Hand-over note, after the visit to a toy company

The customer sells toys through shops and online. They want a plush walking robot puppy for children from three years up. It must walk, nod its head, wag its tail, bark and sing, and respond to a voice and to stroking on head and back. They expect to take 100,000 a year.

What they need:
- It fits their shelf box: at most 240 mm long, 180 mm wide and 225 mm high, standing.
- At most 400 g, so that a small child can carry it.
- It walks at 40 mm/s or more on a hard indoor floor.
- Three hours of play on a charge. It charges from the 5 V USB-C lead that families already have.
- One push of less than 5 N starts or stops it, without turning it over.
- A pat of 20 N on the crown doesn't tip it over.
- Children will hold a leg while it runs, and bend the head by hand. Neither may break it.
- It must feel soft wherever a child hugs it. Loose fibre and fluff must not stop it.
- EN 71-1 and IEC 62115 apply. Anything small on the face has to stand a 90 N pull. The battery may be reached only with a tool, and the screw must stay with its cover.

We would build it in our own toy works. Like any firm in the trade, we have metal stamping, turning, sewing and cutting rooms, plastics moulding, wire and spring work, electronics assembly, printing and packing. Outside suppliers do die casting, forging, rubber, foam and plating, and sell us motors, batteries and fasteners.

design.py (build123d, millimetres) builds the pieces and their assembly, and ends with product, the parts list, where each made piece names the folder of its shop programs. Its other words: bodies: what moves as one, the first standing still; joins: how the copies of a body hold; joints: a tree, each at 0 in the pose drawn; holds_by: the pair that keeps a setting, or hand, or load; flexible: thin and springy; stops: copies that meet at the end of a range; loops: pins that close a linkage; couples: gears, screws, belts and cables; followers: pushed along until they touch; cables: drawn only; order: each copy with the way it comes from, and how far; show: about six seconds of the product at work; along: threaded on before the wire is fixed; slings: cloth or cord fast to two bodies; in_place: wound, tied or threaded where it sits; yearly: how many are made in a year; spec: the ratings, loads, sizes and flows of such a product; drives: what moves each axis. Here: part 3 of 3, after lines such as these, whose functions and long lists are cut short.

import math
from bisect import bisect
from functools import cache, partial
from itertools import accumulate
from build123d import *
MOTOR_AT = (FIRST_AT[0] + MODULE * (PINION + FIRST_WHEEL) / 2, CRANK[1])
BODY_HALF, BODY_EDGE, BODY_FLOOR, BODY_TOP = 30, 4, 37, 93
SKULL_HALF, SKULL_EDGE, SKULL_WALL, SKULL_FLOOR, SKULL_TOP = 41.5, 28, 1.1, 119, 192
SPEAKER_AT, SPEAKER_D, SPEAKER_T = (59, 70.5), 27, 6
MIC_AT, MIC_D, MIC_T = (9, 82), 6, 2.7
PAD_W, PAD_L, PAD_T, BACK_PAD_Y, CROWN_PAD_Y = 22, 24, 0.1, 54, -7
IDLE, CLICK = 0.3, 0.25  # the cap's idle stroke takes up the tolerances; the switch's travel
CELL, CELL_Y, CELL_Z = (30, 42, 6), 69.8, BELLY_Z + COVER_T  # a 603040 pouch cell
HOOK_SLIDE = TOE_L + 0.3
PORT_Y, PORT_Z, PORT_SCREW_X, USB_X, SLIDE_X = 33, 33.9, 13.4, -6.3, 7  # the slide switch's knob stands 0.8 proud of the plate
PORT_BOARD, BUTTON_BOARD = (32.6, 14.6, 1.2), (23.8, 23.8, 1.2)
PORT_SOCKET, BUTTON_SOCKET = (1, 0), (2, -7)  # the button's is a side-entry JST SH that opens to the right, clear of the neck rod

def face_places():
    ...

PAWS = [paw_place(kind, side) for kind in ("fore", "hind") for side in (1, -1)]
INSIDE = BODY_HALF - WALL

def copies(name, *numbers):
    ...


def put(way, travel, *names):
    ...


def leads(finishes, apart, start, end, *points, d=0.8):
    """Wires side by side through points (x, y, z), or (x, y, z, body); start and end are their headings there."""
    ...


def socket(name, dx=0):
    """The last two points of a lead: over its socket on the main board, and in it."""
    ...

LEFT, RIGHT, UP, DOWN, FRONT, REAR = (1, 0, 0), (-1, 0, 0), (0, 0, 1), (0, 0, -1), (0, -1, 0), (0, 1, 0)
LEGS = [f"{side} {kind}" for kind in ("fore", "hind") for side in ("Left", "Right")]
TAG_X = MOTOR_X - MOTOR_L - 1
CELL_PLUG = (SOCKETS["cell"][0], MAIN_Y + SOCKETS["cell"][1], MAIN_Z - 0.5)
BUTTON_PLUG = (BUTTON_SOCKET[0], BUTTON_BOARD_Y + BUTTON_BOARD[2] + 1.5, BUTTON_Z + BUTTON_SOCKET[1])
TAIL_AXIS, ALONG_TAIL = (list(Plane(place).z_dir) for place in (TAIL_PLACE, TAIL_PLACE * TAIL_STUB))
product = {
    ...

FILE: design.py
    # Rails. VBUS, 5 V 0.3 A: USB-C socket with 5.1 kilohm from each CC pin to ground, port lead, TP4056 charger on the main board.
    # VBAT, 3.7 V 1 A: cell lead, resettable fuse, and a MOSFET to VSYS. The slide switch works its gate through the port lead.
    # VSYS, 3.7 V: DRV8837 bridge, motor lead (0.12 A, 0.53 A stalled, read on a shunt); PAM8302A amplifier, speaker lead (0.28 A peak).
    # +3V0, 30 mA, from an MCP1700: ATtiny1616 and sound memory. Its inputs: the microphone's lead through a transistor,
    # the two touch leads, and the button's lead. The button starts the toy, and stops it by putting the bridge to sleep.
    # Leads end in keyed JST plugs at the boards. Their soldered ends are relieved with hot melt, which is not drawn
    "cables": [
        # The cell's lead is long enough to be plugged with the cell beside its bay; its loop then lies in the hatch.
        *leads(("red", "black", "yellow"), (1, 0, 0), FRONT, UP, (0, CELL_Y + CELL[1] / 2 - 2, CELL_Z + CELL[2] + 0.6),
               (2, 78, 34.5), (6, 70, 35.5), (7, 60, 37), (3, 53, 37), (-5, 53, 37), (-7.5, 62, 37), (-6, 71, 36.5), (0, 71, 35),
               (0, 66.5, 34.7), (*CELL_PLUG[:2], 38.5), CELL_PLUG, d=0.9),
        # The port lead's loop lets the belly plate be plugged 40 mm from the body.
        *leads(("red", "black", "white"), (0.6, 0.6, 0.4), UP, DOWN, (PORT_SOCKET[0], PORT_Y, PORT_Z + PORT_BOARD[2] + 0.8),
               (PORT_SOCKET[0], PORT_Y, 41), (7, 32, 46.5), (17, 29, 46), (22, 33, 43), (15, 37, 42), (5, 39, 45), (-8, 35, 47),
               (-19, 29, 46), (-23, 35, 46), (-15, 42, 49.5), (-9, 46, 54), (-9, 49.5, 59), *socket("port")),
        *leads(("red",), (0, 0, 0), REAR, DOWN, (TAG_X, MOTOR_AT[0] + 2.6, MOTOR_AT[1] + 7.6), (TAG_X, 43, 70.6), (-19, 51, 66),
               *socket("motor", 1), d=0.9),
        *leads(("black",), (0, 0, 0), REAR, DOWN, (TAG_X, MOTOR_AT[0] - 0.8, MOTOR_AT[1] - 7.6), (TAG_X, 40, 56), (-23, 46, 61),
               (-20.5, 51, 62), *socket("motor", -1), d=0.9),
        *leads(("yellow", "black"), (0, 1, 0), RIGHT, DOWN, (INSIDE - 4.2, SPEAKER_AT[0] + 9.5, SPEAKER_AT[1]), (17, 69, 69),
               (0, 72, 63), (-12, 70, 63), *socket("speaker")),
        *leads(("white", "black"), (0, 0.7, 0.7), RIGHT, DOWN, (INSIDE - MIC_T - 0.2, *MIC_AT), (20, 15, 79.5), (18, 30, 77.7),
               (17, 44, 75), (10, 57, 68), (-8, 61, 66), (-21, 65, 63), *socket("microphone")),
        # The button's lead runs along its board until it is past the neck rod.
        *leads(("blue", "black"), (0.9, 0, 0.9), RIGHT, DOWN, BUTTON_PLUG, (-7, *BUTTON_PLUG[1:]), (-12, -16, 66), (-14, -11, 69),
               (-14, -2, 75), (-14, 10, 77), (-13, 30, 77), (-11, 60, 71), *socket("button")),
        *leads(("green",), (0, 0, 0), FRONT, DOWN, (0, BACK_PAD_Y - PAD_L / 2 + 0.5, BODY_TOP + 0.6),
               (0, 38, 89), (-1, 42, 81), (-4.5, 63, 70), *socket("touch", -0.5)),
        *leads(("blue",), (0, 0, 0), REAR, DOWN, (0, CROWN_PAD_Y + PAD_L / 2 - 0.5, SKULL_TOP + 0.6, "head"),
               (0, 10, SKULL_TOP - 4, "head"), (4, 12, 150, "head"), (3.5, 7, 124, "head"),
               (3.5, 5.8, SKULL_FLOOR, "head"), (3.8, 7, 110), (7, 10, 101), (10, 5, 92), (13, 12, 83), (13, 30, 77.7),
               (13, 48, 74), (1, 65, 68), *socket("touch", 0.5)),
    ],
    "order": [
        {"group": "shaft", "steps": [{"put": ["Crankshaft-1"]}, put(RIGHT, 45, "Shaft bush-2")]},
        {"group": "gearbox", "steps": [
            {"put": ["Gearbox case-1"]}, put(LEFT, 25, *copies("Gear pin", 1, 2)), put(RIGHT, 20, "Motor-1", "Motor rotor-1"),
            put(LEFT, 20, *copies("Motor screw", 1, 2)), put(LEFT, 20, "Motor pinion-1"), put(LEFT, 25, "First gear-1"),
            put(LEFT, 60, "@shaft"), put(LEFT, 30, "Second gear-1"), put(LEFT, 30, "Clutch hub-1"),
            put(LEFT, 30, "Output gear-1"), put(LEFT, 25, "Clutch spring-1"), put(LEFT, 20, "Shaft bush-1"),
            put(LEFT, 30, "Gearbox lid-1"), put(LEFT, 25, *copies("Short screw", 1, 2, 3))]},
        {"group": "neck", "steps": [
            {"put": ["Tail wire-1"]}, *[{"put": [lever], "along": "Tail wire-1"} for lever in ("Neck lever-1", "Tail lever-1")]]},
        {"group": "button", "steps": [
            {"put": ["Button board-1"]}, put(FRONT, 10, "Tactile switch-1", "Switch plunger-1"), put(FRONT, 15, "Button cap-1"),
            put(FRONT, 10, "Button skin-1"), put(FRONT, 25, "Button carrier-1")]},
        {"group": "belly", "steps": [
            {"put": ["Belly plate-1"]}, put(UP, 15, "Port board-1"), put(UP, 15, *copies("Short screw", 4, 5)),
            put(DOWN, 15, *copies("Cell pad", 1, 2))]},
        {"group": "flap", "steps": [{"put": ["Belly flap-1"]}, put(UP, 10, "Belly pad-1")]},
        {"group": "face", "steps": [
            {"put": ["Face panel-1"]},
            *[step for k, (name, place) in enumerate(zip(("Eye-1", "Eye-2", "Nose-1"), face_places()), 1) for step in (
                put(Plane(place).z_dir, 15, name), put(-Plane(place).z_dir, 70, f"Safety washer-{k}"))],
            {"put": ["Mouth thread-1"], "in_place": "threaded"}]},
        {"put": ["Left body shell-1"]}, put(RIGHT, 35, "Speaker-1", "Microphone-1"),
        put(RIGHT, 30, *copies("Neck pin", 1, 2)), put(RIGHT, 40, "@neck"), put(RIGHT, 70, "@gearbox"),
        put(RIGHT, 40, "Neck rod-1"), put(RIGHT, 40, "Head eccentric-1"), put(RIGHT, 15, "Flanged screw-3"),
        put(RIGHT, 25, "@button"), put(RIGHT, 60, "Main board-1"), put(RIGHT, 45, "Right body shell-1"),
        put(RIGHT, 45, *copies("Long screw", 1, 2, 3, 4, 7)),
        *[step for k, (name, way) in enumerate((("Left", LEFT), ("Right", RIGHT)), 1) for step in (
            put(way, 15, f"Side link-{k}"), put(way, 15, f"{name} crank-1"), put(way, 25, f"{name} foreleg-1"),
            put(way, 20, f"{name} hind leg-1"), put(way, 15, *copies("Flanged screw", k, k + 7)))],
        put(LEFT, 105, "Cross pin-1", "Hip pin-1"), put(RIGHT, 6, "Push-on ring-1", "Hip ring-1"),
        {"put": ["@belly"], "path": [[0, -HOOK_SLIDE, 0], [0, 0, -20]]}, put(DOWN, 20, *copies("Short screw", 6, 7)),
        put(UP, 10, "Touch pad-1"), put(ALONG_TAIL, 18, "Tail spring-1"),
        put(FRONT, 30, "Chest wadding-1"), put(UP, 15, "Back wadding-1"),
        put(LEFT, 30, "Left flank wadding-1"), put(RIGHT, 30, "Right flank wadding-1"), put(FRONT, 50, "Chest panel-1"),
        put(LEFT, 70, "Left flank panel-1"), put(RIGHT, 70, "Right flank panel-1"),
        put(DOWN, 15, "Cell-1"),
        # The washer is laid in its recess, and the cover's screw threads itself through it.
        put(DOWN, 10, "Retaining washer-1"), {"put": ["Cell cover-1"], "path": [[0, -1.4, 0], [0, 0, -10]]}, put(DOWN, 15, "Cover screw-1"),
        put(DOWN, 10, "Hook tape-1"), put(DOWN, 20, "@flap"),
        *[put(-Plane(paw).z_dir, 30, name) for k, paw in enumerate(PAWS, 1)
          for name in (f"Paw pad-{k}", f"Sole-{k}", f"Flanged screw-{k + 3}")],
        put(DOWN, 35, *(f"{leg} sleeve-1" for leg in LEGS)),
        put(ALONG_TAIL, 25, "Tail filling-1"), put(ALONG_TAIL, 45, "Tail sleeve-1"),
        put(UP, 70, "Throat panel-1"), put(UP, 50, "Head liner-1"),
        put(LEFT, 20, "Left skull-1"), put(RIGHT, 20, "Right skull-1"), put(RIGHT, 40, *copies("Long screw", 5, 6)),
        put(UP, 10, "Touch pad-2"), put(FRONT, 20, "Muzzle liner-1"), put(FRONT, 80, "@face"), put(REAR, 60, "Nape panel-1"),
        {"put": ["Head filling-1"], "in_place": "poured"},  # stuffed by hand through the last seam
        put(LEFT, 20, "Inner ear panel-1"), put(LEFT, 20, "Outer ear panel-1"),
        put(RIGHT, 20, "Inner ear panel-2"), put(RIGHT, 20, "Outer ear panel-2"),
    ],
    "show": [{"move": {"button": IDLE + CLICK}, "seconds": 0.3}, {"move": {"button": 0}, "seconds": 0.3},
             {"move": {"crank": 2160}, "seconds": 5.4, "steady": True}],
    "spec": {"grams": 330, "size": [154, None, 200], "volts": 3.7, "watts": 0.85, "run_hours": 3,
             "work": [{"drive": "crank", "by": "motor", "out": out, "travel": travel, "newtons": torque, "rated": 18}
                      for out, travel, torque in (("left hind leg", 25, 5), ("head", 13, 10), ("tail", 33, 2))],
             "loads": [{"on": name, "newtons": 90, "way": list(FRONT)} for name in ("Eye-1", "Nose-1")]},  # the pull test for toys
}
